We build and supply metering and protection panels for 10 kV indoor switchgear, and we need our own single-phase voltage transformer for them. It is connected between two phases, behind fuses in the panel; two units serve a three-phase panel.

1. Ratio 10,000 V to 100 V at 50 Hz, accuracy class 0.2 from 7.5 to 30 VA.
2. It must run continuously at 1.2 times rated voltage, deliver 300 VA as its thermal limit, and survive a shorted secondary for one second.
3. Insulation: 42 kV for one minute and 75 kV impulse, with at least 120 mm of air between the line terminals and from them to earth.
4. Dry, with no oil. Clean indoor rooms, up to 40 °C.
5. At most 375 x 165 mm on the frame, 280 mm high and 27 kg. Two people must be able to carry it without lifting gear.
6. Our frames have M10 or M12 bolts at 301 x 126 mm. On some, one pair sits 27 mm further in, give or take 4 mm.
7. Line lugs have 10.5 mm holes, are up to 5 mm thick and are tightened to 20 N·m on M10. The earth lug has an 8.4 mm hole for M8. Secondary lugs fit M5.
8. Secondary terminals must be guarded against touch, visible while guarded, and sealable with wire. Cables up to 16 mm thick arrive from either side.
9. We expect 3,000 a year. This is a mid-priced product: cost counts, but after accuracy and insulation.
10. The maker has machining, sheet metal, welding, coil winding, ovens and resin casting, and buys mouldings, metal castings, plating, extrusions and standard hardware.

## Design

## What the ratings ask for

At 30 VA the secondary carries 0.3 A, and at 300 VA 3 A. The primary carries a hundredth of that. Heat is therefore a small problem. The hard ones are a 0.2% error limit and 75 kV inside a block no wider than 165 mm.

Other loads are modest: 20 N·m on each line terminal, and about 24 kg carried by hand, or 118 N on each side.

## Fitting 75 kV into 165 mm

| Choice | Taken | Alternative, and why it loses |
|---|---|---|
| Insulation | Everything cast in epoxy | Taped coils in air: the live coil is 132 mm wide, and 120 mm of air each side makes 372 mm |
| Core | Wound strip, cut in two | Uncut ring: no joints, but 16,750 turns of fine wire must be threaded through its hole |
| Primary | Two sections in series | One wide coil: about 460 V between neighbouring layer ends instead of 186 V, and one line end lies innermost, beside earth |
| Coil position | Top limb | Bottom limb: the line leads must climb past the earthed core |
| Line terminals | On a diagonal | Side by side across 165 mm: with 30 mm bosses and 20 mm washers only 115 mm of air is left |

The width then follows: a 60 mm limb, 36 mm of coil and insulation each side, and 8 mm of resin outside the live screens make 148 mm.

The terminals stand 104 mm apart lengthwise and 114 mm crosswise, so 154 mm between centres and 134 mm between washers. In line along the block, the same spacing would need a top 184 mm long; the diagonal allows 164 mm, and the upper ends are cut back to save resin.

## Holding 0.2%

The limb is 42 x 60 mm, about 24 cm² of steel. With 16,750 turns the flux density is 10,000 / (4.44 x 50 x 16,750 x 0.0024) = 1.12 T, or 1.34 T at 1.2 times voltage. That is clear of saturation, at about 2 T.

Each cut joint is a small air gap. Two gaps of 0.025 mm need 1.12 T x 0.05 mm / µ0 = 45 ampere-turns at the peak, or 1.9 mA rms in the primary, against 3 mA of rated load current. So both faces of a half are ground in one holding and the halves stay a pair. A steel band at 2.5 kN pulls them together: two strands over two 2,520 mm² faces give a mean 1 MPa.

The windings have about 0.8 ohm, seen from the 100 V side. At 0.3 A that costs 0.24 V, or 0.24%. The secondary has 168 turns, which leaves the primary 0.3% short (16,750 / 168 = 99.7) and offsets the drop.

## Keeping the field where it belongs

From the limb outwards come a glass-epoxy tube, the secondary, an earthed foil screen, the primary bobbin, the two sections and their live screens.

- **Primary to earthed screen:** 8.5 mm, so 75 kV gives a mean of 8.8 kV/mm.
- **Live screens to the core's legs:** 15 mm.
- **Screen to screen:** 16 mm.

The live screens have 2 mm round shoulders, because the outer layer of fine wire would otherwise present a sharp edge. The foil screen has an insulated lap. Closed, it would be a shorted turn.

## Resin that shrinks on steel

Filled epoxy shrinks more than steel as it cools from its 140 °C cure. Cast straight onto the core it would stress the steel, which spoils accuracy, and could crack. A 2.5 mm foam and crepe cushion covers core, band and frame. Foam holds gas, so 0.5 mm of earthed semiconducting tape over it keeps the field out. The tube does the separating on the top limb.

A flat frame under the core has four arms that carry the base inserts. It holds the core in the mould and earths it through inserts, screws, plate and stud. The band runs along the core and not round a limb, so it makes no shorted turn.

## Terminals, ledge and plate

Brass inserts are knurled against turning and grooved against pull. At 20 N·m the 18 mm line insert, with 29 mm of knurl in the resin, loads it to 20,000 / (9 x π x 18 x 29) = 1.4 MPa. An M10 x 25 bolt engages 15.5 mm with a 5 mm lug and 20.5 mm with none, in 23 mm of thread.

The secondary terminals sit on a low ledge under a clear cover, with a knockout plate on each side. Two cross-drilled screws take the seal wire. The ledge is 100 mm wide, which leaves 13 mm from a frame bolt's centre to the resin, enough for an M12 washer.

Beside a cable of 10 mm or less, a bare 22 mm knockout would leave at least 12 mm, and a finger could reach the 100 V terminals. So a 2 mm rubber membrane is glued in behind each knockout. The fitter cuts it along the moulded ring next below the cable's size: 14, 11, 8 or 5 mm, and 5 mm for anything thinner. A 10 mm cable then fills an 8 mm hole, and a finger beside it would have to stretch the hole's rim from 25 to 57 mm. A 16 mm cable stretches the 14 mm ring and has 3 mm all round for the rubber that it turns in.

Grooves 21.5 mm high and 23 mm deep along both sides are the handholds.

## Materials and processes at 3,000 a year

| Pieces | Material | Process and what it asks |
|---|---|---|
| Body | Silica-filled epoxy | Pressure gelation; six mould parts, each leaving square to its face |
| Bobbin | Cast epoxy | Pressure gelation; tapered bore, blasted so that the body bonds |
| Core halves | Grain-oriented electrical steel | Wound, annealed, bonded, cut, ground |
| Windings | Enamelled copper, 0.18 and 1.5 mm | Machine wound; primary impregnated, since filled resin can't enter it |
| Tube, cushion, coil and core screens | Glass-epoxy, foam, crepe, foil | Wound or taped; room to pass tape through the window |
| Core frame | Mild steel S235, 3 mm | Laser-cut, reamed, tumbled, zinc plated |
| Base plate | Mild steel S235, 4 mm | Punched, drilled, countersunk, zinc plated |
| Inserts | Brass C360 | Turned from bar |
| Cover; entry plates | Flame-retardant PC; ABS | Injection moulded; draft and even walls |
| Cable membranes | EPDM rubber | Compression moulded; glued only outside the knockout, which must still come out |
| Label | Polyester film | Die-cut |

Bought: band with buckle, bolts, screws, washers, nuts and the press-in earth stud. Mouldings and plating are bought too.

## Order of assembly

1. Wind the secondary and foil screen on the tube. Wind the primary and its screens on the bobbin, impregnate, and slide the bobbin over.
2. Push the core halves in from both ends. Press the base inserts into the frame and band it to the core.
3. Check the magnetising current while the core can still be opened. Then wrap it, solder the leads, and check ratio and polarity.
4. Screw the inserts to the mould, cast, cure and trim.
5. Fit the plate with its stud, then the terminal screws. Snap the entry plates into the cover and glue a membrane into each. Test, then fit label and cover.

## Check against the brief

| Need | Verdict |
|---|---|
| Class 0.2, 7.5 to 30 VA | To be tested; estimated +0.10% to -0.11%; phase displacement, limited to 10 minutes, is still to be worked out |
| 1.2 times voltage | Met for flux: 1.34 T against about 2 T; the temperature in continuous running is to be tested |
| 300 VA | To be tested; 1.2 A/mm² in the primary and 1.7 in the secondary, about 13 W lost |
| Shorted secondary, 1 s | To be tested; about 105 A, or 59 A/mm², warms the secondary by some 18 K |
| 42 kV and 75 kV | To be tested on the cast unit |
| 120 mm of air | Met: 134 mm between washers, over 190 mm to earthed and secondary parts; lugs must point away from each other |
| Dry, indoor, up to 40 °C | Met for dry: no oil; the temperature at 300 VA in a 40 °C room is to be tested |
| Size, 375 x 165 mm and 280 mm high | Met: 338 x 148 mm, 252 mm high with 5 mm lugs |
| 27 kg, carried by two | Met: about 24 kg, of which the core is 9 |
| Frame bolts | Met: four 13 mm open slots at 301 x 126 mm, and two 22 x 13 mm holes for the inner pair, where M12 has (22 - 12) / 2 = 5 mm each way |
| Lugs and torque | Met: M10, M8, M5; 1.4 MPa in the resin, which bears tens of MPa in shear |
| Guarded, visible, sealable terminals; 16 mm cable | Met: clear cover, sealing screws, 22 mm knockouts with membranes that close round the cable |
| Cost | Not costed; parts, labour and moulds must be priced before release |

Weak spots:

- Accuracy hangs on the joints. I estimate that 0.05 mm at each uses up the class limit. The magnetising current at which a core is rejected has yet to be set.
- A socket reaches the frame bolts beside the ledge only with the cover off.
- The cover doesn't keep out water, and the knockouts take bare cable, not a gland.
- The resin surface isn't earthed, so the unit must be isolated and earthed before anyone wipes it. This hazard stays open: the label needs a warning, which isn't in the model yet, and the buyer must say whether the panel bars access to the live unit.
- A failed block can't be repaired and is exchanged whole.
- A membrane cut for a thick cable must be replaced, with its entry plate, before a thin one goes through.

design.py (build123d, millimetres) builds the pieces and their assembly, and ends with product, the parts list, where each made piece names the folder of its shop programs. Its other words: bodies: what moves as one, the first standing still; joins: how the copies of a body hold; joints: a tree, each at 0 in the pose drawn; after: joints that move first; holds_by: the pair that keeps a setting, or hand, or load; flexible: thin and springy; stops: copies that meet at the end of a range; order: each copy with the way it comes from, and how far; show: about six seconds of the product at work; stands: false if it is held, hung or bolted down; mounted: what a wall, door or bench holds; comes_out: pulls right out; in_place: wound, tied or threaded where it sits; yearly: how many are made in a year; spec: the ratings, loads, sizes and flows of such a product; tools: tool points with their payload; harnesses: wires and cables with their ends, holds and runs, cut to length.

FILE: design.py
"""Indoor epoxy-cast two-pole voltage transformer, 10 kV / 100 V, 30 VA in class 0.2."""
from math import acos, cos, radians, sin, tan

from build123d import *


# Base plate: six mounting holes for M10 or M12
PLATE_L, PLATE_T, PLATE_X, WIDTH = 338, 4, -19, 148
MOUNT_W, MOUNT_XS, MOUNT_Y = 13, (-167, 134), 63
OBLONG_L, OBLONG_X = 22, -140
EARTH_X, EARTH_HOLE, EARTH_LUG_ROOM = MOUNT_XS[1], 8, 4.5
FIX_X, FIX_Y, FIX_HOLE, FIX_SINK, FIX_SUNK = 45, 45, 7, 12.6, 0.3  # screws into the body

# Body
BODY_L, TOP_Z, TOP_L, EDGE_R = 236, 224, 164, 1
NECK_L, NECK_Z, SHOULDER_L, SHOULDER_Z = 172, 215, 228, 188
BEVEL_Y, BEVEL_Z = 41, 219
CORNER, CORNER_Z, CORNER_TIP_Z = 24, 145, 160
GRIP_H, GRIP_Y, GRIP_DRAFT, GRIP_R = 21.5, 51, 1.5, 2
LEDGE_L, LEDGE_W, LEDGE_Z = 59, WIDTH - 2 * CORNER, 31
LEDGE_X = -BODY_L / 2 - LEDGE_L
RIDGE_L, RIDGE_W, RIDGE_APEX, RIDGE_R, RIDGE_END_R = 135, 42, 14, 15, 5
POLE_X, POLE_Y, BOSS_D, BOSS_TOP_D, BOSS_H, BOSS_R = 52, 57, 30, 23, 10.5, 2.5
POLE_Z = TOP_Z + BOSS_H + 1.5
OVAL_X, OVAL_Y, OVAL_L, OVAL_W, OVAL_DEPTH, SEAM_W, SEAM_H = 19, 51, 16, 12, 0.5, 0.6, 0.2
TERMINAL_X, TERMINAL_Y, TERMINAL_Z = -146, 18, LEDGE_Z + 1
LABEL_L, LABEL_H, LABEL_R, LABEL_T, LABEL_Z = 80, 50, 3, 0.25, 115

# Terminal cover and cable entry plates
COVER_L, COVER_H, STEP_X, STEP_H, WALL, DRAFT = 54, 35, 43, 23, 2, 1
SEAL_X, SEAL_Y, SEAL_HOLE, SEAT_D, SEAT_DEPTH = 7, 28, 4.8, 11, 1.5
RIB_L, RIB_T, RIB_PITCH = 11, 1.2, 6.7
ENTRY_X, ENTRY_W, ENTRY_H, ENTRY_R, ENTRY_WALL = 19.5, 29, 31, 2.5, 1.5
FRAME_W, FRAME_H, FRAME_OUT, PLAY = 35.5, 34, 3.5, 0.45
TONGUE, TONGUE_Y, NOTCH_W, NOTCH_H = 1.2, LEDGE_W / 2 + 0.7, 2, 3.5
LUG_W, LUG_T, LUG_Y, LUG_CATCH = 3.5, 2.7, TONGUE_Y + 1.1, 0.6
RAMP_ANGLE, RAMP_OUT, RAMP_IN = 25, LUG_CATCH + PLAY + 0.1, 0.3
ENTRY_Y = LEDGE_W / 2 - WALL
ENTRY_T = TONGUE_Y - ENTRY_Y + TONGUE / 2 + ENTRY_WALL
KNOCKOUT_D, KNOCKOUT_Z, KNOCKOUT_GAP, BRIDGE, BRIDGE_T = 22, 16.5, 1.7, 2, 0.7
MEMBRANE_T, MEMBRANE_RINGS, RING_W, RING_DEPTH = 2, (14, 11, 8, 5), 0.6, 1  # rings from the largest inwards

# Cut core, banded to its frame and wrapped with it
WINDOW_L, WINDOW_H, WINDOW_R, STACK, LIMB, LAMINATION = 120, 56, 4, 60, 42, 0.3
CORE_L, CORE_H, CORE_R = WINDOW_L + 2 * LIMB, WINDOW_H + 2 * LIMB, WINDOW_R + LIMB
SADDLE_L, SADDLE_T, SADDLE_Z = CORE_L - 2 * CORE_R, 3, 14
ARM_W, ARM_R, INSERT_HOLE = SADDLE_L - 2 * FIX_X, 5, 11.9
CORE_Z = SADDLE_Z + SADDLE_T + CORE_H / 2
BAND_W, BAND_T, BUCKLE_L, BUCKLE_W, BUCKLE_T = 19, 0.6, 25, 22, 2.5
CUSHION, PAD = 2.5, 3  # over the steel: the cushion, and the cushion with its screen

# Coils, each layer by its distance from the top limb
COIL_Z = CORE_Z + (CORE_H - LIMB) / 2
TUBE_IN, TUBE_OUT, SECONDARY_OUT, EARTH_SCREEN_OUT, FOIL_T = 0.7, PAD, 9, 9.5, 0.1
BOBBIN_IN, BOBBIN_OUT, PRIMARY_OUT, SCREEN_OUT, CHEEK_OUT = 13, 18, 33, 36, 38
TUBE_L, SECONDARY_L, SECTION_L, SECTION_GAP, CHEEK_T, SCREEN_L, SCREEN_R = WINDOW_L - 2 * PAD, 108, 40, 10, 4, 34, 2
SECTION_X, PRIMARY_L = (SECTION_L + SECTION_GAP) / 2, 2 * SECTION_L + SECTION_GAP
BOBBIN_L = PRIMARY_L + 2 * CHEEK_T
GUIDE_W, GUIDE_RAMP, NOSE_W, NOSE_T, BOBBIN_PLAY, CHEEK_SLOT = 4, 10, 10, 3, 0.15, 8
PRIMARY_VOLTS, SECONDARY_VOLTS, HZ, LIMIT_VA = 10000, 100, 50, 300
SECTION_TURNS, PRIMARY_WIRE, SECONDARY_TURNS, SECONDARY_WIRE = 8375, 0.18, 168, 1.5  # 0.3% turns correction

# Cast-in inserts: ISO metric thread, thread depth, outside, length, solder pin's length
PRIMARY_INSERT = (10, 23, 18, 33, 4)
SECONDARY_INSERT = (5, 10, 10, 15, 5)
COVER_INSERT = (4, 10, 7, 15, 0)
BASE_INSERT = (6, 15, 12, 25, 4)
PITCH = {4: 0.7, 5: 0.8, 6: 1, 8: 1.25, 10: 1.5}
GROOVE_W, GROOVE_DEPTH, GROOVE_FROM_END, PIN_D, PIN_R, INSERT_EDGE, COLLAR_D, COLLAR_H = 2, 0.7, 4, 3, 1, 0.5, 16, SADDLE_Z - PLATE_T
RUN_OUT, DRILL_POINT = 2.5, 140

# Standard parts by thread size
HEXAGON = {8: 13, 10: 16}
BOLT_HEAD = {10: 6.4}  # ISO 4017
NUT_H = {8: 6.8}  # ISO 4032
WASHER = {5: (5.3, 10, 1), 8: (8.4, 16, 1.6), 10: (10.5, 20, 2)}  # ISO 7089: bore, outside, thickness
SPRING = {5: (5.1, 9.2, 1.2), 8: (8.1, 12.7, 2), 10: (10.2, 16, 2.5)}  # DIN 127, DIN 7980

UP = (Align.CENTER, Align.CENTER, Align.MIN)
DOWN = (Align.CENTER, Align.CENTER, Align.MAX)
SIDES = (-1, 1)
HALF_TURNS = (Rot(0, 0, 0), Rot(0, 0, 180))

# Places
CORE, COIL, SADDLE = Pos(0, 0, CORE_Z), Pos(0, 0, COIL_Z), Pos(0, 0, SADDLE_Z)
HALVES = [turn * CORE for turn in HALF_TURNS]
SECTIONS = [turn * COIL * Pos(-SECTION_X, 0, 0) for turn in HALF_TURNS]  # the bobbin is turned between them, so that their voltages add
FIXINGS = [Pos(s * FIX_X, t * FIX_Y, PLATE_T) * Rot(180, 0, 0) for t in (1, -1) for s in SIDES]
POLES = [turn * Pos(-POLE_X, POLE_Y, POLE_Z) for turn in HALF_TURNS]
TERMINALS = [Pos(TERMINAL_X, s * TERMINAL_Y, TERMINAL_Z) for s in SIDES]
COVER = Pos(LEDGE_X, 0, LEDGE_Z)
SEALS = [COVER * Pos(SEAL_X, s * SEAL_Y, 0) for s in SIDES]
ENTRIES = [COVER * Pos(ENTRY_X, 0, 0) * turn * Pos(0, -ENTRY_Y, 0) * Rot(90, 0, 0) for turn in HALF_TURNS]
EARTH_SEAT = Pos(EARTH_X, 0, PLATE_T + NUT_H[8])

# Leads inside the casting, each from corner to corner
THIN_LEAD, THICK_LEAD = (1.5, 3.7), (2.3, 5.8)  # outside, bend radius
POLE_PIN_Z = POLE_Z - PRIMARY_INSERT[3] - PRIMARY_INSERT[4] / 2
TERMINAL_PIN_Z = TERMINAL_Z - SECONDARY_INSERT[3] - SECONDARY_INSERT[4] / 2
BASE_PIN_Z = PLATE_T + BASE_INSERT[3] + BASE_INSERT[4] / 2
LEG_X, LEAD_Y, RETURN_Z = (WINDOW_L + LIMB) / 2, STACK / 2 + PAD + 1.1, CORE_Z - (WINDOW_H + LIMB) / 2
LIMB_EDGE = Vector(SECTION_X + (SECTION_L + SCREEN_L) / 4, -STACK / 2, COIL_Z + LIMB / 2)
LINE_BEND = Vector(LIMB_EDGE.X, -POLE_Y, POLE_PIN_Z)
LINE_LEAD = [LIMB_EDGE + (LINE_BEND - LIMB_EDGE).normalized() * PRIMARY_OUT, LINE_BEND, (POLE_X - PIN_D / 4, -POLE_Y, POLE_PIN_Z)]
PRIMARY_LEADS = [[(s * x, s * y, z) for x, y, z in LINE_LEAD] for s in SIDES]
SERIES_LINK = [(s * SECTION_GAP / 2, -STACK / 2 - BOBBIN_OUT - 2, COIL_Z) for s in SIDES]
START_LEAD = [(-SECONDARY_L / 2, -LEAD_Y, COIL_Z), (-LEG_X, -LEAD_Y, COIL_Z)]
FINISH_LEAD = [(SECONDARY_L / 2, LEAD_Y, COIL_Z), (LEG_X, LEAD_Y, COIL_Z), (LEG_X, LEAD_Y, RETURN_Z), (-LEG_X, LEAD_Y, RETURN_Z)]  # the third layer ends at the far end
SECONDARY_LEADS = [[*way, (-LEG_X, s * LEAD_Y, TERMINAL_PIN_Z), (TERMINAL_X + PIN_D / 4, s * TERMINAL_Y, TERMINAL_PIN_Z)]
                   for way, s in zip((START_LEAD, FINISH_LEAD), SIDES)]
DRAIN_Y = LEAD_Y - PAD + EARTH_SCREEN_OUT
COIL_DRAIN = [(SECONDARY_L / 2, -DRAIN_Y, COIL_Z), (WINDOW_L / 2, -DRAIN_Y, COIL_Z), (LEG_X, -LEAD_Y, COIL_Z), (LEG_X, -LEAD_Y, BASE_PIN_Z),
              (FIX_X + PIN_D / 4, -FIX_Y, BASE_PIN_Z)]
CORE_DRAIN = [(0, -LEAD_Y, BASE_PIN_Z), (-FIX_X / 2, -LEAD_Y, BASE_PIN_Z), (PIN_D / 4 - FIX_X, -FIX_Y, BASE_PIN_Z)]


def washer_stack(m):
    """Height of a flat washer under an unloaded spring washer."""
    return WASHER[m][2] + 2 * SPRING[m][2]


def make_base_plate():
    with BuildPart() as plate:
        with BuildSketch():
            with Locations((PLATE_X, 0)):
                Rectangle(PLATE_L, WIDTH)
            with Locations(*[(x, s * WIDTH / 2) for x in MOUNT_XS for s in SIDES]):
                SlotCenterToCenter(WIDTH - 2 * MOUNT_Y, MOUNT_W, rotation=90, mode=Mode.SUBTRACT)
            with Locations(*[(OBLONG_X, s * MOUNT_Y) for s in SIDES]):
                SlotOverall(OBLONG_L, MOUNT_W, mode=Mode.SUBTRACT)
        extrude(amount=PLATE_T)
        with Locations(Rot(180, 0, 0)):  # countersunk from below
            with GridLocations(2 * FIX_X, 2 * FIX_Y, 2, 2):
                CounterSinkHole(FIX_HOLE / 2, FIX_SINK / 2, counter_sink_angle=90)
        with Locations((EARTH_X, 0)):
            Hole(EARTH_HOLE / 2)
    return plate.part


def make_core_half(stock=0):
    """Strip wound on a mandrel, annealed, bonded and cut in two. The faces are ground and etched, and the halves stay a pair."""
    with BuildPart() as half:
        with BuildSketch(Plane.XZ):
            RectangleRounded(CORE_L, CORE_H, CORE_R)
            RectangleRounded(WINDOW_L, WINDOW_H, WINDOW_R, mode=Mode.SUBTRACT)
        extrude(amount=STACK / 2, both=True)
        split(bisect_by=Plane.YZ.offset(-stock))
    return half.part


def make_core_frame():
    """A saddle under the core's flat, with four arms for the base inserts. It is the core's one way to earth."""
    with BuildPart() as frame:
        with BuildSketch() as outline:
            Rectangle(SADDLE_L, STACK)
            with GridLocations(2 * FIX_X, 0, 2, 1):
                SlotCenterToCenter(2 * FIX_Y, ARM_W, rotation=90)
            fillet(outline.vertices().sort_by_distance((0, 0))[:4], ARM_R)
            with GridLocations(2 * FIX_X, 2 * FIX_Y, 2, 2):
                Circle(INSERT_HOLE / 2, mode=Mode.SUBTRACT)
        extrude(amount=SADDLE_T)
    return frame.part


def band_outline(grow=0):
    """The taut way round core and saddle."""
    wrap = acos(CORE_R / (CORE_R + SADDLE_T))
    half = [(SADDLE_L / 2, -CORE_H / 2 - SADDLE_T), (SADDLE_L / 2 + CORE_R * sin(wrap), CORE_R * (1 - cos(wrap)) - CORE_H / 2)]
    with BuildSketch() as outline:
        RectangleRounded(CORE_L, CORE_H, CORE_R)
        Polygon(*half, *[(-x, z) for x, z in reversed(half)], align=None)
        if grow:
            offset(amount=grow)
    return outline.sketch


def core_band():
    with BuildPart() as band:  # drawn to 2.5 kN and locked in its buckle, it presses both joints shut with 1 MPa
        with BuildSketch(Plane.XZ):
            add(band_outline(BAND_T))
            add(band_outline(), mode=Mode.SUBTRACT)
        extrude(amount=BAND_W / 2, both=True)
        with Locations(((CORE_L + BUCKLE_T) / 2, 0)):
            Box(BUCKLE_T, BUCKLE_W, BUCKLE_L)
    return band.part


def wrapped_core(build):
    """Core, band and frame under a build of tape, which ends on the coil tube."""
    with BuildPart() as arm:
        with BuildSketch(Plane.XY.offset(-(CORE_H + SADDLE_T) / 2)):
            SlotCenterToCenter(2 * FIX_Y, ARM_W + 2 * build, rotation=90)
        extrude(amount=SADDLE_T / 2 + build, both=True)
        fillet(arm.edges().filter_by(Plane.XY), build)
    with BuildPart() as buckle:
        with Locations(((CORE_L + BUCKLE_T) / 2, 0)):
            Box(BUCKLE_T, BUCKLE_W, BUCKLE_L)
        offset(amount=build)
    with BuildPart() as wrapped:
        with BuildSketch(Plane.XZ):
            add(band_outline(BAND_T + build))
            RectangleRounded(WINDOW_L - 2 * build, WINDOW_H - 2 * build, WINDOW_R - build, mode=Mode.SUBTRACT)
        extrude(amount=STACK / 2 + build, both=True)
        fillet(wrapped.edges().filter_by(Plane.XZ), build)
        with GridLocations(2 * FIX_X, 0, 2, 1):
            add(arm.part)
        add(buckle.part)
        Box(TUBE_L, WIDTH, CORE_H, align=UP, mode=Mode.SUBTRACT)
    return wrapped.part


def core_wrap(build, covered):
    with BuildPart() as wrap:
        add(wrapped_core(build))
        for piece in covered:
            add(piece, mode=Mode.SUBTRACT)
        with Locations((0, 0, SADDLE_Z - CORE_Z)), GridLocations(2 * FIX_X, 2 * FIX_Y, 2, 2):  # drawn tight round the base inserts
            Cylinder(COLLAR_D / 2, COLLAR_H, align=DOWN, mode=Mode.SUBTRACT)
            Cylinder(BASE_INSERT[2] / 2, COLLAR_H, align=UP, mode=Mode.SUBTRACT)
    return wrap.part


def make_core_cushion():
    """Half-lapped foam tape under crepe paper takes up the resin's shrinkage on all the steel."""
    with BuildPart() as core:
        with BuildSketch(Plane.XZ):
            add(band_outline())
            RectangleRounded(WINDOW_L, WINDOW_H, WINDOW_R, mode=Mode.SUBTRACT)
        extrude(amount=STACK / 2, both=True)
    return core_wrap(CUSHION, [core.part, core_band(), Pos(0, 0, SADDLE_Z - CORE_Z) * make_core_frame()])


def make_core_screen():
    """Earthed semiconducting tape keeps the field out of the cushion. Its lap on the tube's ends isn't drawn"""
    return core_wrap(PAD, [wrapped_core(CUSHION)])


def coil_layer(inner, outer, length):
    """A sleeve round the core's top limb."""
    with BuildPart() as layer:
        with BuildSketch(Plane.YZ):
            RectangleRounded(STACK + 2 * outer, LIMB + 2 * outer, outer)
            RectangleRounded(STACK + 2 * inner, LIMB + 2 * inner, inner, mode=Mode.SUBTRACT)
        extrude(amount=length / 2, both=True)
    return layer.part


def outer_rims(sleeve):
    return [edge for face in sleeve.faces().filter_by(Axis.X) for edge in face.outer_wire().edges()]


def make_coil_tube():
    """Its bore comes off a steel mandrel, with room for the band."""
    return coil_layer(TUBE_IN, TUBE_OUT, TUBE_L)


def make_secondary_winding():
    """Three layers of 56 turns, 92 wide. Wire and film build 5; soft crepe tape evens out the wire's bow and brings the coil up to size."""
    return coil_layer(TUBE_OUT, SECONDARY_OUT, SECONDARY_L)


def make_earth_screen():
    """Between the windings: one open turn of earthed copper foil with an insulated lap, under semiconducting tape."""
    return coil_layer(SECONDARY_OUT, EARTH_SCREEN_OUT, SECONDARY_L)


def make_primary_winding():
    """One of two sections: 54 layers of 156 turns build 14.4, on polyester film that leaves a margin of 3 at each cheek."""
    return coil_layer(BOBBIN_OUT, PRIMARY_OUT, SECTION_L)


def make_screen():
    """Semiconducting crepe tape puts round shoulders on the outer layer, whose last turn is bared to tie it to the line end."""
    with BuildPart() as screen:
        add(coil_layer(PRIMARY_OUT, SCREEN_OUT, SCREEN_L))
        fillet(outer_rims(screen.part), SCREEN_R)
    return screen.part


def make_bobbin(play=BOBBIN_PLAY):
    """A chamber for each section, between cheeks that stand over the screens."""
    with BuildPart() as bobbin:
        add(coil_layer(TUBE_OUT, CHEEK_OUT, BOBBIN_L))
        with GridLocations(2 * SECTION_X, 0, 2, 1):
            add(coil_layer(BOBBIN_OUT, 2 * CHEEK_OUT, SECTION_L), mode=Mode.SUBTRACT)
        fillet(outer_rims(bobbin.part), EDGE_R)
        with BuildSketch(Plane.YZ):
            RectangleRounded(STACK + 2 * BOBBIN_IN, LIMB + 2 * BOBBIN_IN, BOBBIN_IN)
        extrude(amount=BOBBIN_L / 2, both=True, taper=-DRAFT / 2, mode=Mode.SUBTRACT)
        for turn, flat, across in ((0, STACK, LIMB), (90, LIMB, STACK), (180, STACK, LIMB), (270, LIMB, STACK)):
            with BuildSketch(*[Plane(Rot(turn, 0, 0) * Plane.XZ.offset(s * (flat / 2 - GUIDE_W)).location) for s in SIDES]):
                with Locations(Pos(0, across / 2 + BOBBIN_IN + 1) * Rot(0, 0, 180)):  # ramped ribs beside the corners, where the secondary doesn't bow
                    Trapezoid(BOBBIN_L, BOBBIN_IN + 1 - EARTH_SCREEN_OUT - play, GUIDE_RAMP, align=UP[1:])
            extrude(amount=GUIDE_W / 2, both=True)
        with Locations(*[(0, 0, s * (LIMB + BOBBIN_IN + BOBBIN_OUT) / 2) for s in SIDES]):  # noses centre it between the wrapped legs
            Box(TUBE_L - 2 * play, NOSE_W, NOSE_T)
        with GridLocations(0, STACK + 2 * BOBBIN_OUT + CHEEK_OUT, 1, 2):  # slots for the series link and the resin
            Box(BOBBIN_L, CHEEK_OUT, CHEEK_SLOT, mode=Mode.SUBTRACT)
    return bobbin.part


def cast_insert(m, depth, d, length, pin, collar=False, tapped=True):
    """Knurled against turning and grooved against pulling out; its mouth is at z = 0."""
    with BuildPart() as part:
        Cylinder(d / 2, length, align=DOWN)
        if collar:
            Cylinder(COLLAR_D / 2, COLLAR_H, align=DOWN)
        rims = part.edges().filter_by(GeomType.CIRCLE).sort_by(Axis.Z)
        chamfer([rims[0], rims[-1]], INSERT_EDGE)
        with BuildSketch(Plane.XY.offset(GROOVE_FROM_END - length)):
            Circle(d)
            Circle(d / 2 - GROOVE_DEPTH, mode=Mode.SUBTRACT)
        extrude(amount=GROOVE_W, mode=Mode.SUBTRACT)
        if pin:
            Cylinder(PIN_D / 2, length + pin, align=DOWN)
            fillet(part.edges().sort_by(Axis.Z)[0], PIN_R)
        if tapped:
            drill_r, drilled = (m - PITCH[m]) / 2, depth + RUN_OUT * PITCH[m]
            with BuildSketch(Plane.XZ):
                Polygon((0, 0), (0, -drilled - drill_r / tan(radians(DRILL_POINT / 2))), (drill_r, -drilled),
                        (drill_r, -depth), (m / 2, -depth), (m / 2, 0), align=None)
            revolve(axis=Axis.Z, mode=Mode.SUBTRACT)
    return part.part


def make_primary_insert(tapped=True):
    return cast_insert(*PRIMARY_INSERT, tapped=tapped)


def make_secondary_insert(tapped=True):
    return cast_insert(*SECONDARY_INSERT, tapped=tapped)


def make_cover_insert(tapped=True):
    return cast_insert(*COVER_INSERT, tapped=tapped)


def make_base_insert(tapped=True):
    return cast_insert(*BASE_INSERT, collar=True, tapped=tapped)


def body_outside():
    end, side = BODY_L / 2, WIDTH / 2
    with BuildPart() as corner:  # a chamfer that runs out to a point under the shoulder
        with BuildSketch():
            Polygon((end - CORNER, side), (end, side - CORNER), (end, side), align=None)
        extrude(amount=CORNER_Z)
        loft([corner.faces().sort_by(Axis.Z)[-1], Vertex(end, side, CORNER_TIP_Z)])
        mirror(about=Plane.XZ)
        mirror(about=Plane.YZ)
    with BuildPart() as ridge:
        with BuildSketch(Plane.YZ) as section:
            Polygon((-RIDGE_W / 2, 0), (RIDGE_W / 2, 0), (0, RIDGE_APEX), align=None)
            fillet(section.vertices().sort_by(Axis.Y)[-1], RIDGE_R)
        extrude(amount=RIDGE_L / 2, both=True)
        with BuildSketch(Plane.XZ):
            Trapezoid(RIDGE_L, RIDGE_APEX, 45, align=UP[1:])
        extrude(amount=RIDGE_W, both=True, mode=Mode.INTERSECT)
        fillet(ridge.edges().filter_by(lambda e: e.center().Z > 1 and abs(e.center().X) > 1), RIDGE_END_R)
    with BuildPart() as body:
        with BuildSketch(Plane.XZ):
            half = [(end, PLATE_T), (end, SHOULDER_Z), (SHOULDER_L / 2, SHOULDER_Z), (NECK_L / 2, NECK_Z), (TOP_L / 2, TOP_Z)]
            Polygon(*half, *[(-x, z) for x, z in reversed(half)], align=None)
        extrude(amount=side, both=True)
        add(corner.part, mode=Mode.SUBTRACT)
        for plane in (Plane.YZ, Plane.YZ.rotated((0, 0, 180))):
            with BuildSketch(plane):  # bevel across from each pole
                Polygon((side, SHOULDER_Z), (side, TOP_Z), (BEVEL_Y, TOP_Z), (BEVEL_Y, BEVEL_Z), align=None)
            extrude(amount=end, mode=Mode.SUBTRACT)
            with BuildSketch(plane) as grip:  # carrying groove
                Polygon((side, LEDGE_Z), (side, LEDGE_Z + GRIP_H), (GRIP_Y, LEDGE_Z + GRIP_H - GRIP_DRAFT),
                        (GRIP_Y, LEDGE_Z + GRIP_DRAFT), align=None)
                fillet(grip.vertices().group_by(Axis.X)[0], GRIP_R)
            extrude(amount=end, both=True, mode=Mode.SUBTRACT)
        fillet(body.edges() - body.edges().group_by(Axis.Z)[0], EDGE_R)
        with BuildSketch(*[Plane.YZ.offset(s * (end - CORNER - EDGE_R)) for s in SIDES]):  # the mould's seams cross the grooves
            add(grip.sketch_local)
            offset(amount=-SEAM_H, mode=Mode.SUBTRACT)
            mirror(about=Plane.YZ)
            Rectangle(WIDTH - 2 * GRIP_R, TOP_Z, mode=Mode.INTERSECT)
        extrude(amount=SEAM_W / 2, both=True)
        with Locations((LEDGE_X + LEDGE_L, 0, PLATE_T)):
            Box(2 * LEDGE_L, LEDGE_W, LEDGE_Z - PLATE_T, align=UP)
        fillet(body.edges().filter_by(Axis.Z).group_by(Axis.X)[0], GRIP_R)
        with Locations((0, 0, TOP_Z)):
            add(ridge.part)
        fillet(body.edges(Select.LAST).group_by(Axis.Z, tol_digits=2)[0], RIDGE_END_R)
        with Locations(*[(s * POLE_X, -s * POLE_Y, TOP_Z) for s in SIDES]):
            Cone(BOSS_D / 2, BOSS_TOP_D / 2, BOSS_H, align=UP)
        roots, rims = body.edges(Select.LAST).filter_by(GeomType.CIRCLE).group_by(Axis.Z)
        fillet(rims, BOSS_R)
        fillet(roots, EDGE_R)
        with BuildSketch(Plane.XY.offset(TOP_Z)), Locations(*[(s * OVAL_X, -s * OVAL_Y) for s in SIDES]):
            Ellipse(OVAL_L / 2, OVAL_W / 2)  # a field for each pole's letter
        extrude(amount=-OVAL_DEPTH, mode=Mode.SUBTRACT)
    return body.part


def lead_room(path, d, bend_r):
    heading = (Vector(path[1]) - Vector(path[0])).normalized()
    start = Vector(path[0]) - heading * d / 2
    with BuildPart() as room:
        with BuildLine() as way:
            FilletPolyline(start, *path[1:], radius=bend_r) if len(path) > 2 else Line(start, path[1])
        with BuildSketch(Plane(start, z_dir=heading)):
            Circle(d / 2)
        sweep(path=way.wire())
    return room.part


def cast_in():
    """All that stands in the mould, with the threads plugged and the bobbin's glue."""
    groups = [(wrapped_core(PAD), [CORE]), (make_coil_tube(), [COIL]), (make_secondary_winding(), [COIL]), (make_earth_screen(), [COIL]),
              (make_bobbin(play=0), [COIL]), (make_primary_winding(), SECTIONS), (make_screen(), SECTIONS), (make_primary_insert(False), POLES),
              (make_secondary_insert(False), TERMINALS), (make_cover_insert(False), SEALS), (make_base_insert(False), FIXINGS)]
    leads = [lead_room(path, *THIN_LEAD) for path in (*PRIMARY_LEADS, SERIES_LINK)]
    leads += [lead_room(path, *THICK_LEAD) for path in (*SECONDARY_LEADS, COIL_DRAIN, CORE_DRAIN)]
    return [place * piece for piece, places in groups for place in places] + leads


def make_body():
    with BuildPart() as body:
        add(body_outside())
        for piece in cast_in():
            add(piece, mode=Mode.SUBTRACT)
    return body.solids().sort_by(SortBy.VOLUME)[-1]


def arch(width, depth, height, radius, draft):
    """A drafted block with its top corners rounded, as seen along y."""
    with BuildPart() as block:
        with BuildSketch():
            Rectangle(width, depth)
        extrude(amount=height, taper=draft)
        fillet(block.edges().filter_by(Axis.Y).group_by(Axis.Z)[-1], radius)
    return block.part


def cover_block(inset):
    """The stepped cover with its screw seats: its outside, or with an inset its hollow."""
    with BuildPart() as block:
        for length, height in ((COVER_L, STEP_H), (STEP_X, COVER_H)):
            with BuildSketch(), Locations((length / 2, 0)):
                Rectangle(length - 2 * inset, LEDGE_W - 2 * inset)
            extrude(amount=height - inset, taper=DRAFT)
        fillet(block.edges().filter_by_position(Axis.Z, 1, COVER_H), EDGE_R - inset / 4)
        with BuildSketch(Plane.XY.offset(COVER_H - SEAT_DEPTH - inset)), GridLocations(0, 2 * SEAL_Y, 1, 2):
            SlotCenterToCenter(2 * SEAL_X, SEAT_D + 2 * inset)
        extrude(amount=2 * SEAT_DEPTH, mode=Mode.SUBTRACT)
        if not inset:
            with Locations(*[(ENTRY_X, s * LEDGE_W / 2) for s in SIDES]):
                add(arch(FRAME_W, 2 * FRAME_OUT, FRAME_H, ENTRY_R + WALL, DRAFT))
    return block.part


def doorway(depth):
    return arch(ENTRY_W + 2 * PLAY, depth, ENTRY_H + PLAY / 2, ENTRY_R, DRAFT / 2)


def cover_hollow():
    """The room inside, as far out as the groove of each entry plate."""
    with BuildPart() as hollow:
        add(cover_block(WALL))
        with BuildSketch(), GridLocations(0, 2 * SEAL_Y, 1, 2), GridLocations(0, RIB_PITCH, 1, 2):  # ribs carry the screws' load to the ledge
            Rectangle(2 * RIB_L, RIB_T)
        extrude(amount=COVER_H, taper=-DRAFT / 2, mode=Mode.SUBTRACT)
        with Locations(*[(ENTRY_X, s * (TONGUE_Y - WALL)) for s in SIDES]):
            add(doorway(2 * WALL))
        with Locations(*[(ENTRY_X, s * TONGUE_Y) for s in SIDES]):
            add(arch(ENTRY_W + 2 * (TONGUE + PLAY), TONGUE + 2 * PLAY, ENTRY_H + TONGUE + PLAY / 2, ENTRY_R + TONGUE, DRAFT / 2))  # groove
    return hollow.part


def make_terminal_cover():
    slope = tan(radians(RAMP_ANGLE))
    with BuildPart() as lug:  # snaps into an entry plate's notch as the doorway springs open; its upper ramp runs into the jamb and lets go again
        with BuildSketch(Plane.XZ):
            Polygon((RAMP_IN, 0), (LUG_W, 0), (LUG_W, NOTCH_H), (RAMP_OUT, NOTCH_H), (0, NOTCH_H - RAMP_OUT / slope), (0, RAMP_IN / slope), align=None)
        extrude(amount=LUG_T / 2, both=True)
    with BuildPart() as cover:
        add(cover_block(0))
        add(cover_hollow(), mode=Mode.SUBTRACT)
        with Locations(*[(ENTRY_X, s * (TONGUE_Y + WALL)) for s in SIDES]):
            add(doorway(2 * WALL), mode=Mode.SUBTRACT)
        with Locations(*[(ENTRY_X, s * (LUG_Y + LUG_T / 2)) for s in SIDES]), PolarLocations(ENTRY_W / 2 - LUG_CATCH, 2):
            add(lug.part)
        with Locations(*[(SEAL_X, s * SEAL_Y, COVER_H) for s in SIDES]):
            Hole(SEAL_HOLE / 2)
    return cover.part


def knockout_groove():
    with BuildPart() as groove:  # thins the bridges from behind
        with BuildSketch(), Locations((0, KNOCKOUT_Z)):
            Circle(KNOCKOUT_D / 2)
            Circle(KNOCKOUT_D / 2 - KNOCKOUT_GAP, mode=Mode.SUBTRACT)
        extrude(amount=ENTRY_T - BRIDGE_T)
    return groove.part


def make_entry_plate():
    """Lies on its back, face up."""
    with BuildPart() as plate:
        with BuildSketch() as face:
            Rectangle(ENTRY_W, ENTRY_H, align=UP[1:])
            fillet(face.vertices().group_by(Axis.Y)[-1], ENTRY_R)
        extrude(amount=ENTRY_T)
        with BuildSketch(Plane.XY.offset(TONGUE_Y - ENTRY_Y)) as tongue:
            Rectangle(ENTRY_W + 2 * TONGUE, ENTRY_H + TONGUE, align=UP[1:])
            fillet(tongue.vertices().group_by(Axis.Y)[-1], ENTRY_R + TONGUE)
        extrude(amount=TONGUE / 2, both=True)
        with GridLocations(ENTRY_W, 0, 2, 1):
            Box(2 * NOTCH_W, 2 * NOTCH_H, ENTRY_T, align=UP, mode=Mode.SUBTRACT)
        with BuildSketch():  # cored from behind
            add(plate.faces().sort_by(Axis.Z)[0])
            offset(amount=-ENTRY_WALL, kind=Kind.INTERSECTION)
        extrude(amount=ENTRY_T - ENTRY_WALL, taper=DRAFT, mode=Mode.SUBTRACT)
        with BuildSketch(), Locations((0, KNOCKOUT_Z)):  # knockout on four bridges
            Circle(KNOCKOUT_D / 2)
            Circle(KNOCKOUT_D / 2 - KNOCKOUT_GAP, mode=Mode.SUBTRACT)
            Rectangle(BRIDGE, ENTRY_W, mode=Mode.SUBTRACT)
            Rectangle(ENTRY_W, BRIDGE, mode=Mode.SUBTRACT)
        extrude(amount=ENTRY_T, mode=Mode.SUBTRACT)
        add(knockout_groove(), mode=Mode.SUBTRACT)
    return plate.part


def make_cable_membrane():
    """Glued in behind a knockout, but not to it. Cut along the ring next below the cable's size, it closes round the cable."""
    edge = ENTRY_WALL + PLAY
    with BuildPart() as membrane:
        with BuildSketch():
            with Locations((0, edge)):
                Rectangle(ENTRY_W - 2 * edge, ENTRY_H - 2 * edge, align=UP[1:])
            with GridLocations(ENTRY_W, 0, 2, 1):  # clear of the entry plate's notches
                Rectangle(2 * (NOTCH_W + edge), 2 * (NOTCH_H + edge), mode=Mode.SUBTRACT)
        extrude(amount=MEMBRANE_T)
        with BuildSketch(), Locations((0, KNOCKOUT_Z)):
            for d in MEMBRANE_RINGS:
                Circle(d / 2)
                Circle(d / 2 - RING_W, mode=Mode.SUBTRACT)
        extrude(amount=RING_DEPTH, mode=Mode.SUBTRACT)
    return membrane.part


def make_rating_label():
    with BuildPart() as label:
        with BuildSketch():
            RectangleRounded(LABEL_L, LABEL_H, LABEL_R)
        extrude(amount=LABEL_T)
    return label.part


def hexagon(m, height):
    with BuildPart() as head:
        Cylinder(0.58 * HEXAGON[m], height, align=UP)
        chamfer(head.edges().filter_by(GeomType.CIRCLE), 0.07 * HEXAGON[m])
        with BuildSketch():
            RegularPolygon(HEXAGON[m] / 2, 6, major_radius=False)
        extrude(amount=height, mode=Mode.INTERSECT)
    return head.part


def hex_bolt(m, length):
    with BuildPart() as bolt:
        add(hexagon(m, BOLT_HEAD[m]))
        Cylinder(m / 2, length, align=DOWN)
    return bolt.part


def hex_nut(m):
    with BuildPart() as nut:
        add(hexagon(m, NUT_H[m]))
        Hole(m / 2)
    return nut.part


def flat_washer(m):
    bore, outside, thickness = WASHER[m]
    with BuildPart() as washer:
        Cylinder(outside / 2, thickness, align=UP)
        Hole(bore / 2)
    return washer.part


def spring_washer(m):
    """Unloaded, as delivered: its ends stand one thickness apart."""
    bore, outside, thickness = SPRING[m]
    radius, wrap = (bore + outside) / 4, 0.97
    with BuildPart() as washer:
        with BuildLine():
            Helix(thickness / wrap, thickness, radius)
        with BuildSketch(Plane.XZ), Locations((radius, thickness / 2)):
            Rectangle((outside - bore) / 2, thickness)
        sweep(is_frenet=True)
    return washer.part


def cross_recess(m):
    with BuildPart() as recess:
        for plane in (Plane.XZ, Plane.YZ):
            with BuildSketch(plane):
                Polygon((-m / 2, 0), (0, -m / 2), (m / 2, 0), align=None)
            extrude(amount=m / 10, both=True)
    return recess.part


def clinch_stud(m=8, length=30):
    with BuildPart() as stud:  # its ribbed head sinks flush into the plate and isn't drawn
        Cylinder(m / 2, length, align=UP)
        chamfer(stud.edges().sort_by(Axis.Z)[-1], PITCH[m] / 2)
    return stud.part


def countersunk_screw(m=6, length=16, head_d=11, head_h=3):
    with BuildPart() as screw:  # DIN 965
        with BuildSketch(Plane.XZ):
            Polygon((0, 0), (0, -length), (m / 2, -length), (m / 2, -head_h), (head_d / 2, (head_d - m) / 2 - head_h), (head_d / 2, 0), align=None)
        revolve(axis=Axis.Z)
        add(cross_recess(m), mode=Mode.SUBTRACT)
    return screw.part


def pan_screw(m=5, length=10, head_d=9.5, head_h=3.7):
    with BuildPart() as screw:  # ISO 7045
        Cylinder(head_d / 2, head_h, align=UP)
        fillet(screw.edges().sort_by(Axis.Z)[-1], head_h / 2)
        Cylinder(m / 2, length, align=DOWN)
        with Locations((0, 0, head_h)):
            add(cross_recess(m), mode=Mode.SUBTRACT)
    return screw.part


def sealing_screw(m=4, length=40, head_d=7, head_h=5, slot=1.2, wire_hole=2):
    with BuildPart() as screw:  # DIN 404, cross-drilled for the seal wire
        Cylinder(head_d / 2, head_h, align=UP)
        fillet(screw.edges().sort_by(Axis.Z)[-1], EDGE_R)
        Cylinder(m / 2, length, align=DOWN)
        with Locations((0, 0, head_h)):
            Box(head_d, slot, slot, align=DOWN, mode=Mode.SUBTRACT)
        with Locations(Pos(0, 0, wire_hole) * Rot(0, 90, 0)):
            Hole(wire_hole / 2)
    return screw.part


if __name__ == "__main__":
    assembly = Compound(children=[
        Pos() * make_base_plate(),  # Base plate-1
        Pos() * make_body(),  # Body-1
        *[place * make_core_half() for place in HALVES],  # Core half
        SADDLE * make_core_frame(),  # Core frame-1
        CORE * core_band(),  # Core band-1
        CORE * make_core_cushion(),  # Core cushion-1
        CORE * make_core_screen(),  # Core screen-1
        COIL * make_coil_tube(),  # Coil tube-1
        COIL * make_secondary_winding(),  # Secondary winding-1
        COIL * make_earth_screen(),  # Earth screen-1
        COIL * make_bobbin(),  # Bobbin-1
        *[place * make_primary_winding() for place in SECTIONS],  # Primary winding
        *[place * make_screen() for place in SECTIONS],  # Screen
        *[place * make_primary_insert() for place in POLES],  # Primary insert
        *[place * make_secondary_insert() for place in TERMINALS],  # Secondary insert
        *[place * make_cover_insert() for place in SEALS],  # Cover insert
        *[place * make_base_insert() for place in FIXINGS],  # Base insert
        *[place * Pos(0, 0, PLATE_T - FIX_SUNK) * countersunk_screw() for place in FIXINGS],  # Plate screw
        *[place * flat_washer(10) for place in POLES],  # Primary washer
        *[place * Pos(0, 0, WASHER[10][2]) * spring_washer(10) for place in POLES],  # Primary spring washer
        *[place * Pos(0, 0, washer_stack(10)) * Rot(0, 0, turn) * hex_bolt(10, 25) for place, turn in zip(POLES, (50, 30))],  # Primary bolt
        *[place * flat_washer(5) for place in TERMINALS],  # Terminal washer
        *[place * Pos(0, 0, WASHER[5][2]) * spring_washer(5) for place in TERMINALS],  # Terminal spring washer
        *[place * Pos(0, 0, washer_stack(5)) * pan_screw() for place in TERMINALS],  # Terminal screw
        Pos(EARTH_X, 0, 0) * clinch_stud(),  # Earth stud-1
        Pos(EARTH_X, 0, PLATE_T) * hex_nut(8),  # Earth nut-1
        EARTH_SEAT * flat_washer(8),  # Earth washer-1
        EARTH_SEAT * Pos(0, 0, WASHER[8][2]) * Rot(0, 0, -100) * spring_washer(8),  # Earth spring washer-1
        EARTH_SEAT * Pos(0, 0, washer_stack(8) + EARTH_LUG_ROOM) * hex_nut(8),  # Earth nut-2
        COVER * make_terminal_cover(),  # Terminal cover-1
        *[place * make_entry_plate() for place in ENTRIES],  # Entry plate
        *[place * Pos(0, 0, ENTRY_T - ENTRY_WALL - MEMBRANE_T) * make_cable_membrane() for place in ENTRIES],  # Cable membrane
        *[place * Pos(0, 0, COVER_H - SEAT_DEPTH) * sealing_screw() for place in SEALS],  # Sealing screw
        Pos(0, WIDTH / 2, LABEL_Z) * Rot(-90, 0, 0) * make_rating_label(),  # Rating label-1
    ])


def copies(name, count):
    return [f"{name}-{n + 1}" for n in range(count)]


def made(name, material, finish, insert=None):
    entry = {"folder": name.lower().replace(" ", "_"), "material": material, "finish": finish}
    return {name: entry | (thread(False, insert[0], 0, insert[1]) if insert else {})}


def thread(male, m, start, end):
    return {"threads": [{"male": male, "d": m, "pitch": PITCH[m], "from": [0, 0, -start], "to": [0, 0, -end]}]}


def lead(net, start, end, path, lengths, wire, amps, tapes=()):
    """One enamelled wire, dressed and soldered before casting; each tape is given by its stretch of the path and its share of that.
    The coloured glass sleeve soaks full of resin and isn't drawn"""
    points, via, holds = [Vector(p) for p in path], ["from", lengths[0]], {}
    for stretch, (a, b) in enumerate(zip(points, points[1:])):
        for share in (share for k, share in tapes if k == stretch):  # taped to the wrapped core, so that the resin can't wash it aside
            name = f"tape {len(holds) + 1}"
            holds[name] = {"by": "tape", "on": "Core screen-1", "at": a + (b - a) * share, "along": (b - a).normalized()}
            via += [name, lengths[len(holds)]]
        via.append(b)
    return {"name": f"Lead {net}", "after": "Primary insert-1",
            "ends": {"from": {"on": start, "by": "lead", "at": points[0], "out": (points[1] - points[0]).normalized()},
                     "to": {"on": end, "by": "solder", "at": points[-1], "out": (points[-2] - points[-1]).normalized()}},
            "holds": holds, "runs": [{"via": [*via[:-1], "to"], "dressed": True}],
            "wires": [[net, "from.1", "to.1", wire, amps]]}


PRIMARY_AMPS, SECONDARY_AMPS = LIMIT_VA / PRIMARY_VOLTS, LIMIT_VA / SECONDARY_VOLTS
RESIN, YELLOW_ZINC = "#6e2c1a plastic", "#c9ac5e zinc"
COVER_LIFT, UNSCREW = TOP_Z - LEDGE_Z, 10 * 360  # a sealing screw is free after 9.3 turns, and is then taken out
TIGHTEN = -360 * EARTH_LUG_ROOM / PITCH[8]
CAST_IN = ["Core screen-1", "Coil tube-1", "Secondary winding-1", "Earth screen-1", "Bobbin-1", *copies("Base insert", 4),
           *[copy for name in ("Primary winding", "Screen", "Primary insert", "Secondary insert", "Cover insert") for copy in copies(name, 2)]]
THIN_WIRE, THICK_WIRE, EARTH_WIRE = "0.5 mm2 enamelled red", "1.5 mm2 enamelled brown", "1.5 mm2 enamelled green-yellow"

product = {
    "name": "Indoor epoxy voltage transformer",
    "yearly": 3000,
    "pieces": {
        **made("Base plate", "mild steel S235", YELLOW_ZINC),
        **made("Body", "cast epoxy", RESIN),
        **made("Core half", "grain-oriented electrical steel", "steel"),
        **made("Core frame", "mild steel S235", "zinc steel"),
        **made("Core cushion", "insulation winding", "grey foam"),  # closed-cell silicone foam tape and crepe paper, for the 140 C cure
        **made("Core screen", "insulation winding", "black plastic"),  # semiconducting crepe paper
        **made("Coil tube", "insulation winding", "#c9c27a plastic"),
        **made("Secondary winding", "copper winding", "copper"),
        **made("Earth screen", "copper winding", "copper"),
        **made("Bobbin", "cast epoxy", RESIN),
        **made("Primary winding", "copper winding", "copper"),
        **made("Screen", "insulation winding", "black plastic"),  # semiconducting crepe paper
        **made("Primary insert", "brass C360", "tin", PRIMARY_INSERT),
        **made("Secondary insert", "brass C360", "tin", SECONDARY_INSERT),
        **made("Cover insert", "brass C360", "brass", COVER_INSERT),
        **made("Base insert", "brass C360", "brass", BASE_INSERT),
        **made("Terminal cover", "PC V0", "clear"),
        **made("Entry plate", "ABS V0", "white plastic"),
        **made("Cable membrane", "EPDM rubber", "black plastic"),
        **made("Rating label", "polyester film", "light grey plastic"),
        "Core band": {"bought": "steel strapping band clamp 19 x 0.6 with buckle", "material": "steel", "finish": "zinc steel", "grams": 65, "flexible": True},
        "Plate screw": {"bought": "countersunk screw DIN 965 M6x16", "material": "steel", "finish": YELLOW_ZINC, "grams": 4, **thread(True, 6, 3, 16)},
        "Primary washer": {"bought": "ISO7089 M10", "finish": "nickel"},
        "Primary spring washer": {"bought": "spring lock washer M10, DIN 7980", "material": "spring steel", "finish": "nickel", "grams": 2},
        "Primary bolt": {"bought": "ISO4017 M10x25", "finish": "nickel"},
        "Terminal washer": {"bought": "ISO7089 M5", "finish": "stainless steel"},
        "Terminal spring washer": {"bought": "spring lock washer M5, DIN 127 B", "material": "stainless steel", "finish": "stainless steel", "grams": 0.4},
        "Terminal screw": {"bought": "ISO7045 M5x10", "finish": "stainless steel"},
        "Earth stud": {"bought": "STUD M8x30", "finish": YELLOW_ZINC},
        "Earth nut": {"bought": "ISO4032 M8", "finish": YELLOW_ZINC},
        "Earth washer": {"bought": "ISO7089 M8", "finish": YELLOW_ZINC},
        "Earth spring washer": {"bought": "spring lock washer M8, DIN 7980", "material": "spring steel", "finish": YELLOW_ZINC, "grams": 1},
        "Sealing screw": {"bought": "sealing screw DIN 404 M4x40", "material": "brass", "finish": "nickel", "grams": 5, **thread(True, 4, 20, 40)},
    },
    "bodies": {"frame": [], "cover": ["Terminal cover-1", *copies("Entry plate", 2), *copies("Cable membrane", 2)], "screw 1": ["Sealing screw-1"], "screw 2": ["Sealing screw-2"],
               "earth nut": ["Earth nut-2"], "earth washer": ["Earth spring washer-1"],
               **{f"{name.lower()} {n}": [f"{name}-{n}"] for name in ("Primary bolt", "Terminal screw") for n in (1, 2)}},
    "joints": [
        {"name": "lift", "type": "slide", "on": "frame", "moves": "cover", "at": COVER.position, "axis": [0, 0, 1], "range": [0, COVER_LIFT],
         "comes_out": True, "holds_by": "hand", "after": {"seal 1": UNSCREW, "seal 2": UNSCREW}},
        *[{"name": f"seal {n + 1}", "type": "screw", "on": "frame", "moves": f"screw {n + 1}", "at": place.position, "axis": [0, 0, 1],
           "pitch": PITCH[4], "range": [0, UNSCREW], "comes_out": True} for n, place in enumerate(SEALS)],
        # Primary bolts, terminal screws and earth nut stop on unloaded spring washers; tightening goes one washer's thickness further
        *[{"name": f"pole {n + 1}", "type": "screw", "on": "frame", "moves": f"primary bolt {n + 1}", "at": place.position, "axis": [0, 0, 1],
           "pitch": PITCH[10], "range": [0, 17 * 360], "comes_out": True} for n, place in enumerate(POLES)],
        *[{"name": f"terminal {n + 1}", "type": "screw", "on": "frame", "moves": f"terminal screw {n + 1}", "at": place.position, "axis": [0, 0, 1],
           "pitch": PITCH[5], "range": [0, 13 * 360], "comes_out": True, "after": {"seal 1": UNSCREW, "seal 2": UNSCREW, "lift": COVER_LIFT}}
          for n, place in enumerate(TERMINALS)],
        {"name": "earth", "type": "screw", "on": "frame", "moves": "earth nut", "at": EARTH_SEAT.position, "axis": [0, 0, 1],
         "pitch": PITCH[8], "range": [TIGHTEN, 8 * 360], "comes_out": True},
        {"name": "washer", "type": "slide", "on": "frame", "moves": "earth washer", "at": EARTH_SEAT.position, "axis": [0, 0, 1],
         "range": [0, EARTH_LUG_ROOM]},  # free on the stud until a lug is clamped
    ],
    "stops": [{"joint": "lift", "at": 0, "between": ["Terminal cover-1", "Body-1"]},
              {"joint": "earth", "at": TIGHTEN, "between": ["Earth nut-2", "Earth spring washer-1"]},
              {"joint": "washer", "at": 0, "between": ["Earth spring washer-1", "Earth washer-1"]},
              {"joint": "washer", "at": EARTH_LUG_ROOM, "between": ["Earth spring washer-1", "Earth nut-2"]},
              *[{"joint": f"pole {n}", "at": 0, "between": [f"Primary bolt-{n}", f"Primary spring washer-{n}"]} for n in (1, 2)],
              *[{"joint": f"terminal {n}", "at": 0, "between": [f"Terminal screw-{n}", f"Terminal spring washer-{n}"]} for n in (1, 2)],
              *[{"joint": f"seal {n}", "at": 0, "between": [f"Sealing screw-{n}", "Terminal cover-1"]} for n in (1, 2)]],
    "show": [{"move": {"pole 1": 10 * 360, "pole 2": 10 * 360, "seal 1": UNSCREW, "seal 2": UNSCREW}, "seconds": 2},
             {"move": {"lift": 6.5}, "seconds": 1}, {"move": {"lift": 0}, "seconds": 1},
             {"move": {"pole 1": 0, "pole 2": 0, "seal 1": 0, "seal 2": 0, "earth": TIGHTEN}, "seconds": 2}],
    "joins": [
        ["Secondary winding-1", "Coil tube-1", "glue"], ["Earth screen-1", "Secondary winding-1", "glue"],
        *[[f"Primary winding-{n}", other, "glue"] for n in (1, 2) for other in ("Bobbin-1", f"Screen-{n}")],
        *[["Core cushion-1", other, "glue"] for other in (*copies("Core half", 2), "Core frame-1", "Coil tube-1", "Core screen-1")],
        ["Coil tube-1", "Core band-1", "glue"], ["Bobbin-1", "Earth screen-1", "glue"],  # epoxy in the play sets in the drying oven, once all is centred
        *[["Core band-1", other, "clamp"] for other in (*copies("Core half", 2), "Core frame-1")],
        *[[insert, "Core frame-1", "press"] for insert in copies("Base insert", 4)],
        *[["Body-1", copy, "overmould"] for copy in CAST_IN],
        ["Earth stud-1", "Base plate-1", "press"],  # clinched after plating, and locked by the lower nut
        *[[plate, "Terminal cover-1", "snap"] for plate in copies("Entry plate", 2)],
        *[[f"Cable membrane-{n}", f"Entry plate-{n}", "glue"] for n in (1, 2)],
        ["Rating label-1", "Body-1", "glue"],
    ],
    "order": [
        {"put": ["Coil tube-1"]},
        {"put": ["Secondary winding-1"], "in_place": "wound"},
        {"put": ["Earth screen-1"], "in_place": "wound"},
        {"group": "primary", "steps": [{"put": ["Bobbin-1"]}, {"put": copies("Primary winding", 2), "in_place": "wound"},
                                       {"put": copies("Screen", 2), "in_place": "wound"}]},
        {"put": ["@primary"], "from": [1, 0, 0], "travel": 120},
        *[{"put": [half], "from": [-s, 0, 0], "travel": 70} for half, s in zip(copies("Core half", 2), SIDES)],
        {"group": "saddle", "steps": [{"put": ["Core frame-1"]}, {"put": copies("Base insert", 4), "from": [0, 0, -1], "travel": 30}]},
        {"put": ["@saddle"], "from": [0, 0, -1], "travel": 40},
        {"put": ["Core band-1"], "in_place": "threaded"},
        {"put": ["Core cushion-1"], "in_place": "wound"},
        {"put": ["Core screen-1"], "in_place": "wound"},
        {"put": copies("Primary insert", 2) + copies("Secondary insert", 2) + copies("Cover insert", 2), "from": [0, 0, 1], "travel": 40},  # held by the mould
        {"put": ["Body-1"], "in_place": "poured"},
        {"group": "base", "steps": [{"put": ["Base plate-1"]}, {"put": ["Earth stud-1"], "from": [0, 0, -1], "travel": 35},
                                    *[{"put": [copy], "from": [0, 0, 1], "travel": 30}
                                      for copy in ("Earth nut-1", "Earth washer-1", "Earth spring washer-1", "Earth nut-2")]]},
        {"put": ["@base"], "from": [0, 0, -1], "travel": 40},
        {"put": copies("Plate screw", 4), "from": [0, 0, -1], "travel": 20},
        *[{"put": copies(name, 2), "from": [0, 0, 1], "travel": 30} for name in
          ("Primary washer", "Primary spring washer", "Primary bolt", "Terminal washer", "Terminal spring washer", "Terminal screw")],
        {"put": ["Rating label-1"], "from": [0, 1, 0], "travel": 10},
        {"group": "cover", "steps": [{"put": ["Terminal cover-1"]}, {"put": copies("Entry plate", 2), "from": [0, 0, -1], "travel": 40},
                                     *[{"put": [copy], "from": [0, -s, 0], "travel": 10} for copy, s in zip(copies("Cable membrane", 2), SIDES)]]},
        {"put": ["@cover"], "from": [0, 0, 1], "travel": 40},
        {"put": copies("Sealing screw", 2), "from": [0, 0, 1], "travel": 50},
    ],
    "harnesses": [  # the primary and secondary fuses belong to the switchgear
        *[lead(net, f"Primary winding-{n + 1}", f"Primary insert-{n + 1}", PRIMARY_LEADS[n], [24.5], THIN_WIRE, PRIMARY_AMPS) for n, net in enumerate("AB")],
        lead("mid", "Primary winding-1", "Primary winding-2", SERIES_LINK, [9], THIN_WIRE, PRIMARY_AMPS),
        lead("1a", "Secondary winding-1", "Secondary insert-1", SECONDARY_LEADS[0], [49, 73, 87], THICK_WIRE, SECONDARY_AMPS, tapes=[(1, 0.2), (1, 0.8)]),
        lead("1b", "Secondary winding-1", "Secondary insert-2", SECONDARY_LEADS[1], [44, 59, 82, 81, 100], THICK_WIRE, SECONDARY_AMPS,
             tapes=[(1, 0.2), (1, 0.8), (2, 0.4), (2, 0.9)]),
        lead("PE1", "Earth screen-1", "Base insert-4", COIL_DRAIN, [46, 63, 54], EARTH_WIRE, 0, tapes=[(2, 0.2), (2, 0.8)]),
        lead("PE2", "Core screen-1", "Base insert-3", CORE_DRAIN, [46], EARTH_WIRE, 0),  # its bared end is wound in under the tape
    ],
    "stands": False,
    "mounted": ["Base plate-1"],
    "spec": {"volts": PRIMARY_VOLTS, "amps": PRIMARY_AMPS, "hz": HZ, "bil_kv": 75, "watts_lost": 13, "cooling": "AN", "grams": 24000,
             "size": [PLATE_L, WIDTH, 250],
             "mates": [["Primary bolt-1", "stud M10"], ["Primary bolt-2", "stud M10"], ["Earth stud-1", "stud M8"],
                       ["Secondary insert-1", "M5"], ["Secondary insert-2", "M5"]],
             "swap": {"pull": [0, 0, 1], "grip": "Body-1", "release": "mounting bolts", "live": False, "tools": True}},
}
